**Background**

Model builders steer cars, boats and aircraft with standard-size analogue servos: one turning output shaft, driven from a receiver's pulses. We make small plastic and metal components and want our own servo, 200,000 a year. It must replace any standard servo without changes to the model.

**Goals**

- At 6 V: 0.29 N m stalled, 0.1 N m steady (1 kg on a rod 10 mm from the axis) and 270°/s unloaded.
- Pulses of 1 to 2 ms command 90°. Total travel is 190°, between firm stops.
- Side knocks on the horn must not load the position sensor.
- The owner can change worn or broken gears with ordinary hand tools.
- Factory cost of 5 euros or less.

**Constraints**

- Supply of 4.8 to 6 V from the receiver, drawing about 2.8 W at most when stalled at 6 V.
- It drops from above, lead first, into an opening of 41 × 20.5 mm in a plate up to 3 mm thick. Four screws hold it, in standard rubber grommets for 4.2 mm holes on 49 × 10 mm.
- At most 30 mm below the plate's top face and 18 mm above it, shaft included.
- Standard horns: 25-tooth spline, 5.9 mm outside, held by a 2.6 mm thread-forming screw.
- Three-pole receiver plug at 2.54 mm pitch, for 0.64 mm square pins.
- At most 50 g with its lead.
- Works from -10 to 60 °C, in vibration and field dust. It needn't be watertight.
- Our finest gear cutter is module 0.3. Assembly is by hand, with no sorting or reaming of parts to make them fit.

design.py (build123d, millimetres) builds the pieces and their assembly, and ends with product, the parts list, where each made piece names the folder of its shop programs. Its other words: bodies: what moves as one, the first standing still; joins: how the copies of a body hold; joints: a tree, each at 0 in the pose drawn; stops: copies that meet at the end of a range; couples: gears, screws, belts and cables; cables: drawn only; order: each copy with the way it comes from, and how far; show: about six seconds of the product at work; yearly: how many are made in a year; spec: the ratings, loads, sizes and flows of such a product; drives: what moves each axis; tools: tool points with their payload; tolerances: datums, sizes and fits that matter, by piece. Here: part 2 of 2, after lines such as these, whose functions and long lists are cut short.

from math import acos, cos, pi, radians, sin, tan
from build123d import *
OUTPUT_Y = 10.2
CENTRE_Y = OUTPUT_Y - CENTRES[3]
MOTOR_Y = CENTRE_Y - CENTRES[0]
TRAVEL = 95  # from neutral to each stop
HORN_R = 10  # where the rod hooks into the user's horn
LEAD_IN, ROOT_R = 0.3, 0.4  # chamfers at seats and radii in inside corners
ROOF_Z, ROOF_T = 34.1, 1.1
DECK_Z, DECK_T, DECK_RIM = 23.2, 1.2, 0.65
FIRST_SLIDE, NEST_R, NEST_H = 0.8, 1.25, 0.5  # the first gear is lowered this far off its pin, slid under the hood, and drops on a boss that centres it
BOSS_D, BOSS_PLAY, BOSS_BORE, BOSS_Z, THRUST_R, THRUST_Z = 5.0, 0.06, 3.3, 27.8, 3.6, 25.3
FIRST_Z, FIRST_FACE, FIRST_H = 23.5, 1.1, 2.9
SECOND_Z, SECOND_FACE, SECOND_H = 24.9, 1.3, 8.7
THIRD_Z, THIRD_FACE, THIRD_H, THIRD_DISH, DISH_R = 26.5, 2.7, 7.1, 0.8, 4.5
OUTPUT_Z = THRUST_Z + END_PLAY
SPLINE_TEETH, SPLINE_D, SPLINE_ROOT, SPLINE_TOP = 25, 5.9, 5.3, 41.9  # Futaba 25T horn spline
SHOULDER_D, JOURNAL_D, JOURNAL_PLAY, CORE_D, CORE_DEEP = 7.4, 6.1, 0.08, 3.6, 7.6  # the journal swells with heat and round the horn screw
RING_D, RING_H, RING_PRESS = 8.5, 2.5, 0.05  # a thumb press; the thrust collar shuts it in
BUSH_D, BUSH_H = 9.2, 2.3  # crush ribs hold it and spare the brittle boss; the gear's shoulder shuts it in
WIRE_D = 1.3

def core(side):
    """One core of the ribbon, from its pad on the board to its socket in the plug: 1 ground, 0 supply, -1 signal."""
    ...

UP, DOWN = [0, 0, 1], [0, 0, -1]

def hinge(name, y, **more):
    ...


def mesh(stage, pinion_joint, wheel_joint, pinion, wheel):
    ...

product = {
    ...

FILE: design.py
    # The output's range is from stop to stop; the usual pulses of 1 to 2 ms command 45 degrees to each side, longer and shorter ones the rest
    "joints": [hinge("output", OUTPUT_Y, range=[-TRAVEL, TRAVEL]), hinge("third gear", CENTRE_Y), hinge("second gear", MOTOR_Y), hinge("first gear", CENTRE_Y), hinge("motor", MOTOR_Y)],
    "stops": [{"joint": "output", "at": end, "between": ["Output gear-1", "Top case-1"]} for end in (-TRAVEL, TRAVEL)],
    "couples": [
        mesh(3, "third gear", "output", "Third gear-1", "Output gear-1"),
        mesh(2, "second gear", "third gear", "Second gear-1", "Third gear-1"),
        mesh(1, "first gear", "second gear", "First gear-1", "Second gear-1"),
        mesh(0, "motor", "first gear", "Pinion-1", "First gear-1"),
    ],
    # 1.8 mN m x 254 x 0.65 = 0.29 N m stalled; 11,500 rpm / 254 = 270 degrees a second
    "drives": [{"joint": "output", "by": ["Motor can-1", "Motor rotor-1"], "rated": 0.1, "peak": 0.29, "speed": 270, "brake": False}],
    # The payload is the steady pull of the rod in the user's horn, which sits on the spline and is not drawn
    "tools": [{"on": "Output gear-1", "at": [0, OUTPUT_Y + HORN_R, SPLINE_TOP], "payload_kg": 1}],
    # Supply rail: 4.8 to 6 V from the receiver, 0.47 A stalled, on the red (J1.2) and black (J1.1) cores, 26 AWG.
    # Reference rail: 2.45 V, 1 mA, from the controller U1 (M51660L); it feeds the potentiometer through that part's three leads in the board.
    # Command: pulses of 1 to 2 ms on the white core (J1.3) into U1.
    # Motor: 0.46 A stalled and 0.9 A on reversal, from the bridge Q1 to Q4 (4 A, break before make), through the motor's two tags in the board.
    # Fuse F1: 1.5 A, between the red core's pad and all else on the board.
    # There is no brake or stop button: without pulses U1's outputs are open and their pull-ups hold all four gates off; the winding limits the current.
    # The cores are one bonded ribbon; their bared ends, soldered through the board and crimped in the sockets, are not drawn
    "cables": [{"d": WIRE_D, "finish": finish, "through": core(side)} for side, finish in ((1, "black plastic"), (0, "#b0243a plastic"), (-1, "#e8e0c0 plastic"))],
    "order": [
        {"put": ["Middle case-1"]},
        {"put": ["Potentiometer-1", "Potentiometer shaft-1"], "from": DOWN, "travel": 30},  # pressed home by its back until the clips catch
        {"group": "motor", "steps": [
            {"put": ["Motor can-1", "Motor end cap-1", "Motor tag-1", "Motor tag-2", "Motor rotor-1"]},
            {"put": ["Pinion-1"], "from": UP, "travel": 5}]},
        {"put": ["@motor"], "from": DOWN, "travel": 25},
        {"put": ["Motor screw-1", "Motor screw-2"], "from": UP, "travel": 10},
        {"group": "board", "steps": [
            {"put": ["Board-1"]},
            {"put": ["Fuse-1"], "from": UP, "travel": 5}]},
        {"put": ["@board"], "from": DOWN, "travel": 12},  # it stops on the motor's foot; tags and leads are soldered last, so they bear no load
        {"put": ["Strain relief-1"], "from": DOWN, "travel": 6},  # threaded on the lead before that is soldered, it goes in with the board
        {"put": ["First gear-1"], "path": [[0, 0, NEST_H], [0, FIRST_SLIDE, 0], [0, 0, 10]]},
        {"put": ["Long pin-1", "Short pin-1"], "from": UP, "travel": 10},
        {"put": ["Second gear-1"], "from": UP, "travel": 12},
        {"group": "output", "steps": [
            {"put": ["Output gear-1"]},
            {"put": ["Drive plate-1"], "from": DOWN, "travel": 6},
            {"put": ["Bearing ring-1"], "from": DOWN, "travel": 5}]},
        {"put": ["@output"], "from": UP, "travel": 12},
        {"put": ["Third gear-1"], "from": UP, "travel": 16},
        {"group": "top", "steps": [
            {"put": ["Top case-1"]},
            {"put": ["Upper bushing-1"], "from": DOWN, "travel": 14}]},
        {"put": ["@top"], "from": UP, "travel": 20},
        {"put": ["Bottom cover-1"], "from": DOWN, "travel": 6},
        {"put": [f"Case screw-{k}" for k in (1, 2, 3, 4)], "from": DOWN, "travel": 31},
        {"put": ["Label-1"], "from": UP, "travel": 8},
        {"put": ["Plug shell-1", "Plug socket-1", "Plug socket-2", "Plug socket-3"], "from": UP, "travel": 5},  # the lead is bought with its plug on
    ],
    "show": [{"move": {"output": angle}, "seconds": seconds} for angle, seconds in ((45, 0.7), (-45, 1.0), (90, 1.4), (-90, 1.9), (0, 1.0))],
    # The moulded running fits and the first mesh's centres are held closer than the other sizes: tighter they bind, looser the fine teeth lose their overlap
    "tolerances": {
        **{gear: {"features": [{"at": [0, 0, height / 2], "size": [-0.035, 0.035]}]} for gear, height in (("First gear", FIRST_H), ("Second gear", SECOND_H), ("Third gear", THIRD_H))},
        "Output gear": {"features": [{"at": [(JOURNAL_D - JOURNAL_PLAY) / 2, 0, ROOF_Z + BUSH_H / 2 - OUTPUT_Z], "size": [-0.05, 0.03]}]},
        "Middle case": {"features": [{"at": [(BOSS_D - BOSS_PLAY) / 2, OUTPUT_Y, OUTPUT_Z + RING_H / 2], "size": [-0.04, 0.04]},
                                     *({"at": [0, y, DECK_Z - LEAD_IN], "position": zone} for y, zone in ((CENTRE_Y, 0.1), (MOTOR_Y, 0.12)))]},  # the long pin's seat and the motor's pilot
    },
    "spec": {
        "grams": 44, "volts": 6, "watts": 2.8,
        "work": [{"drive": "motor", "by": "motor", "out": "output", "travel": 2 * TRAVEL, "newtons": 100, "rated": 1.8}],
        "loads": [{"joint": "output", "newton_metres": 0.29}],
    },
}
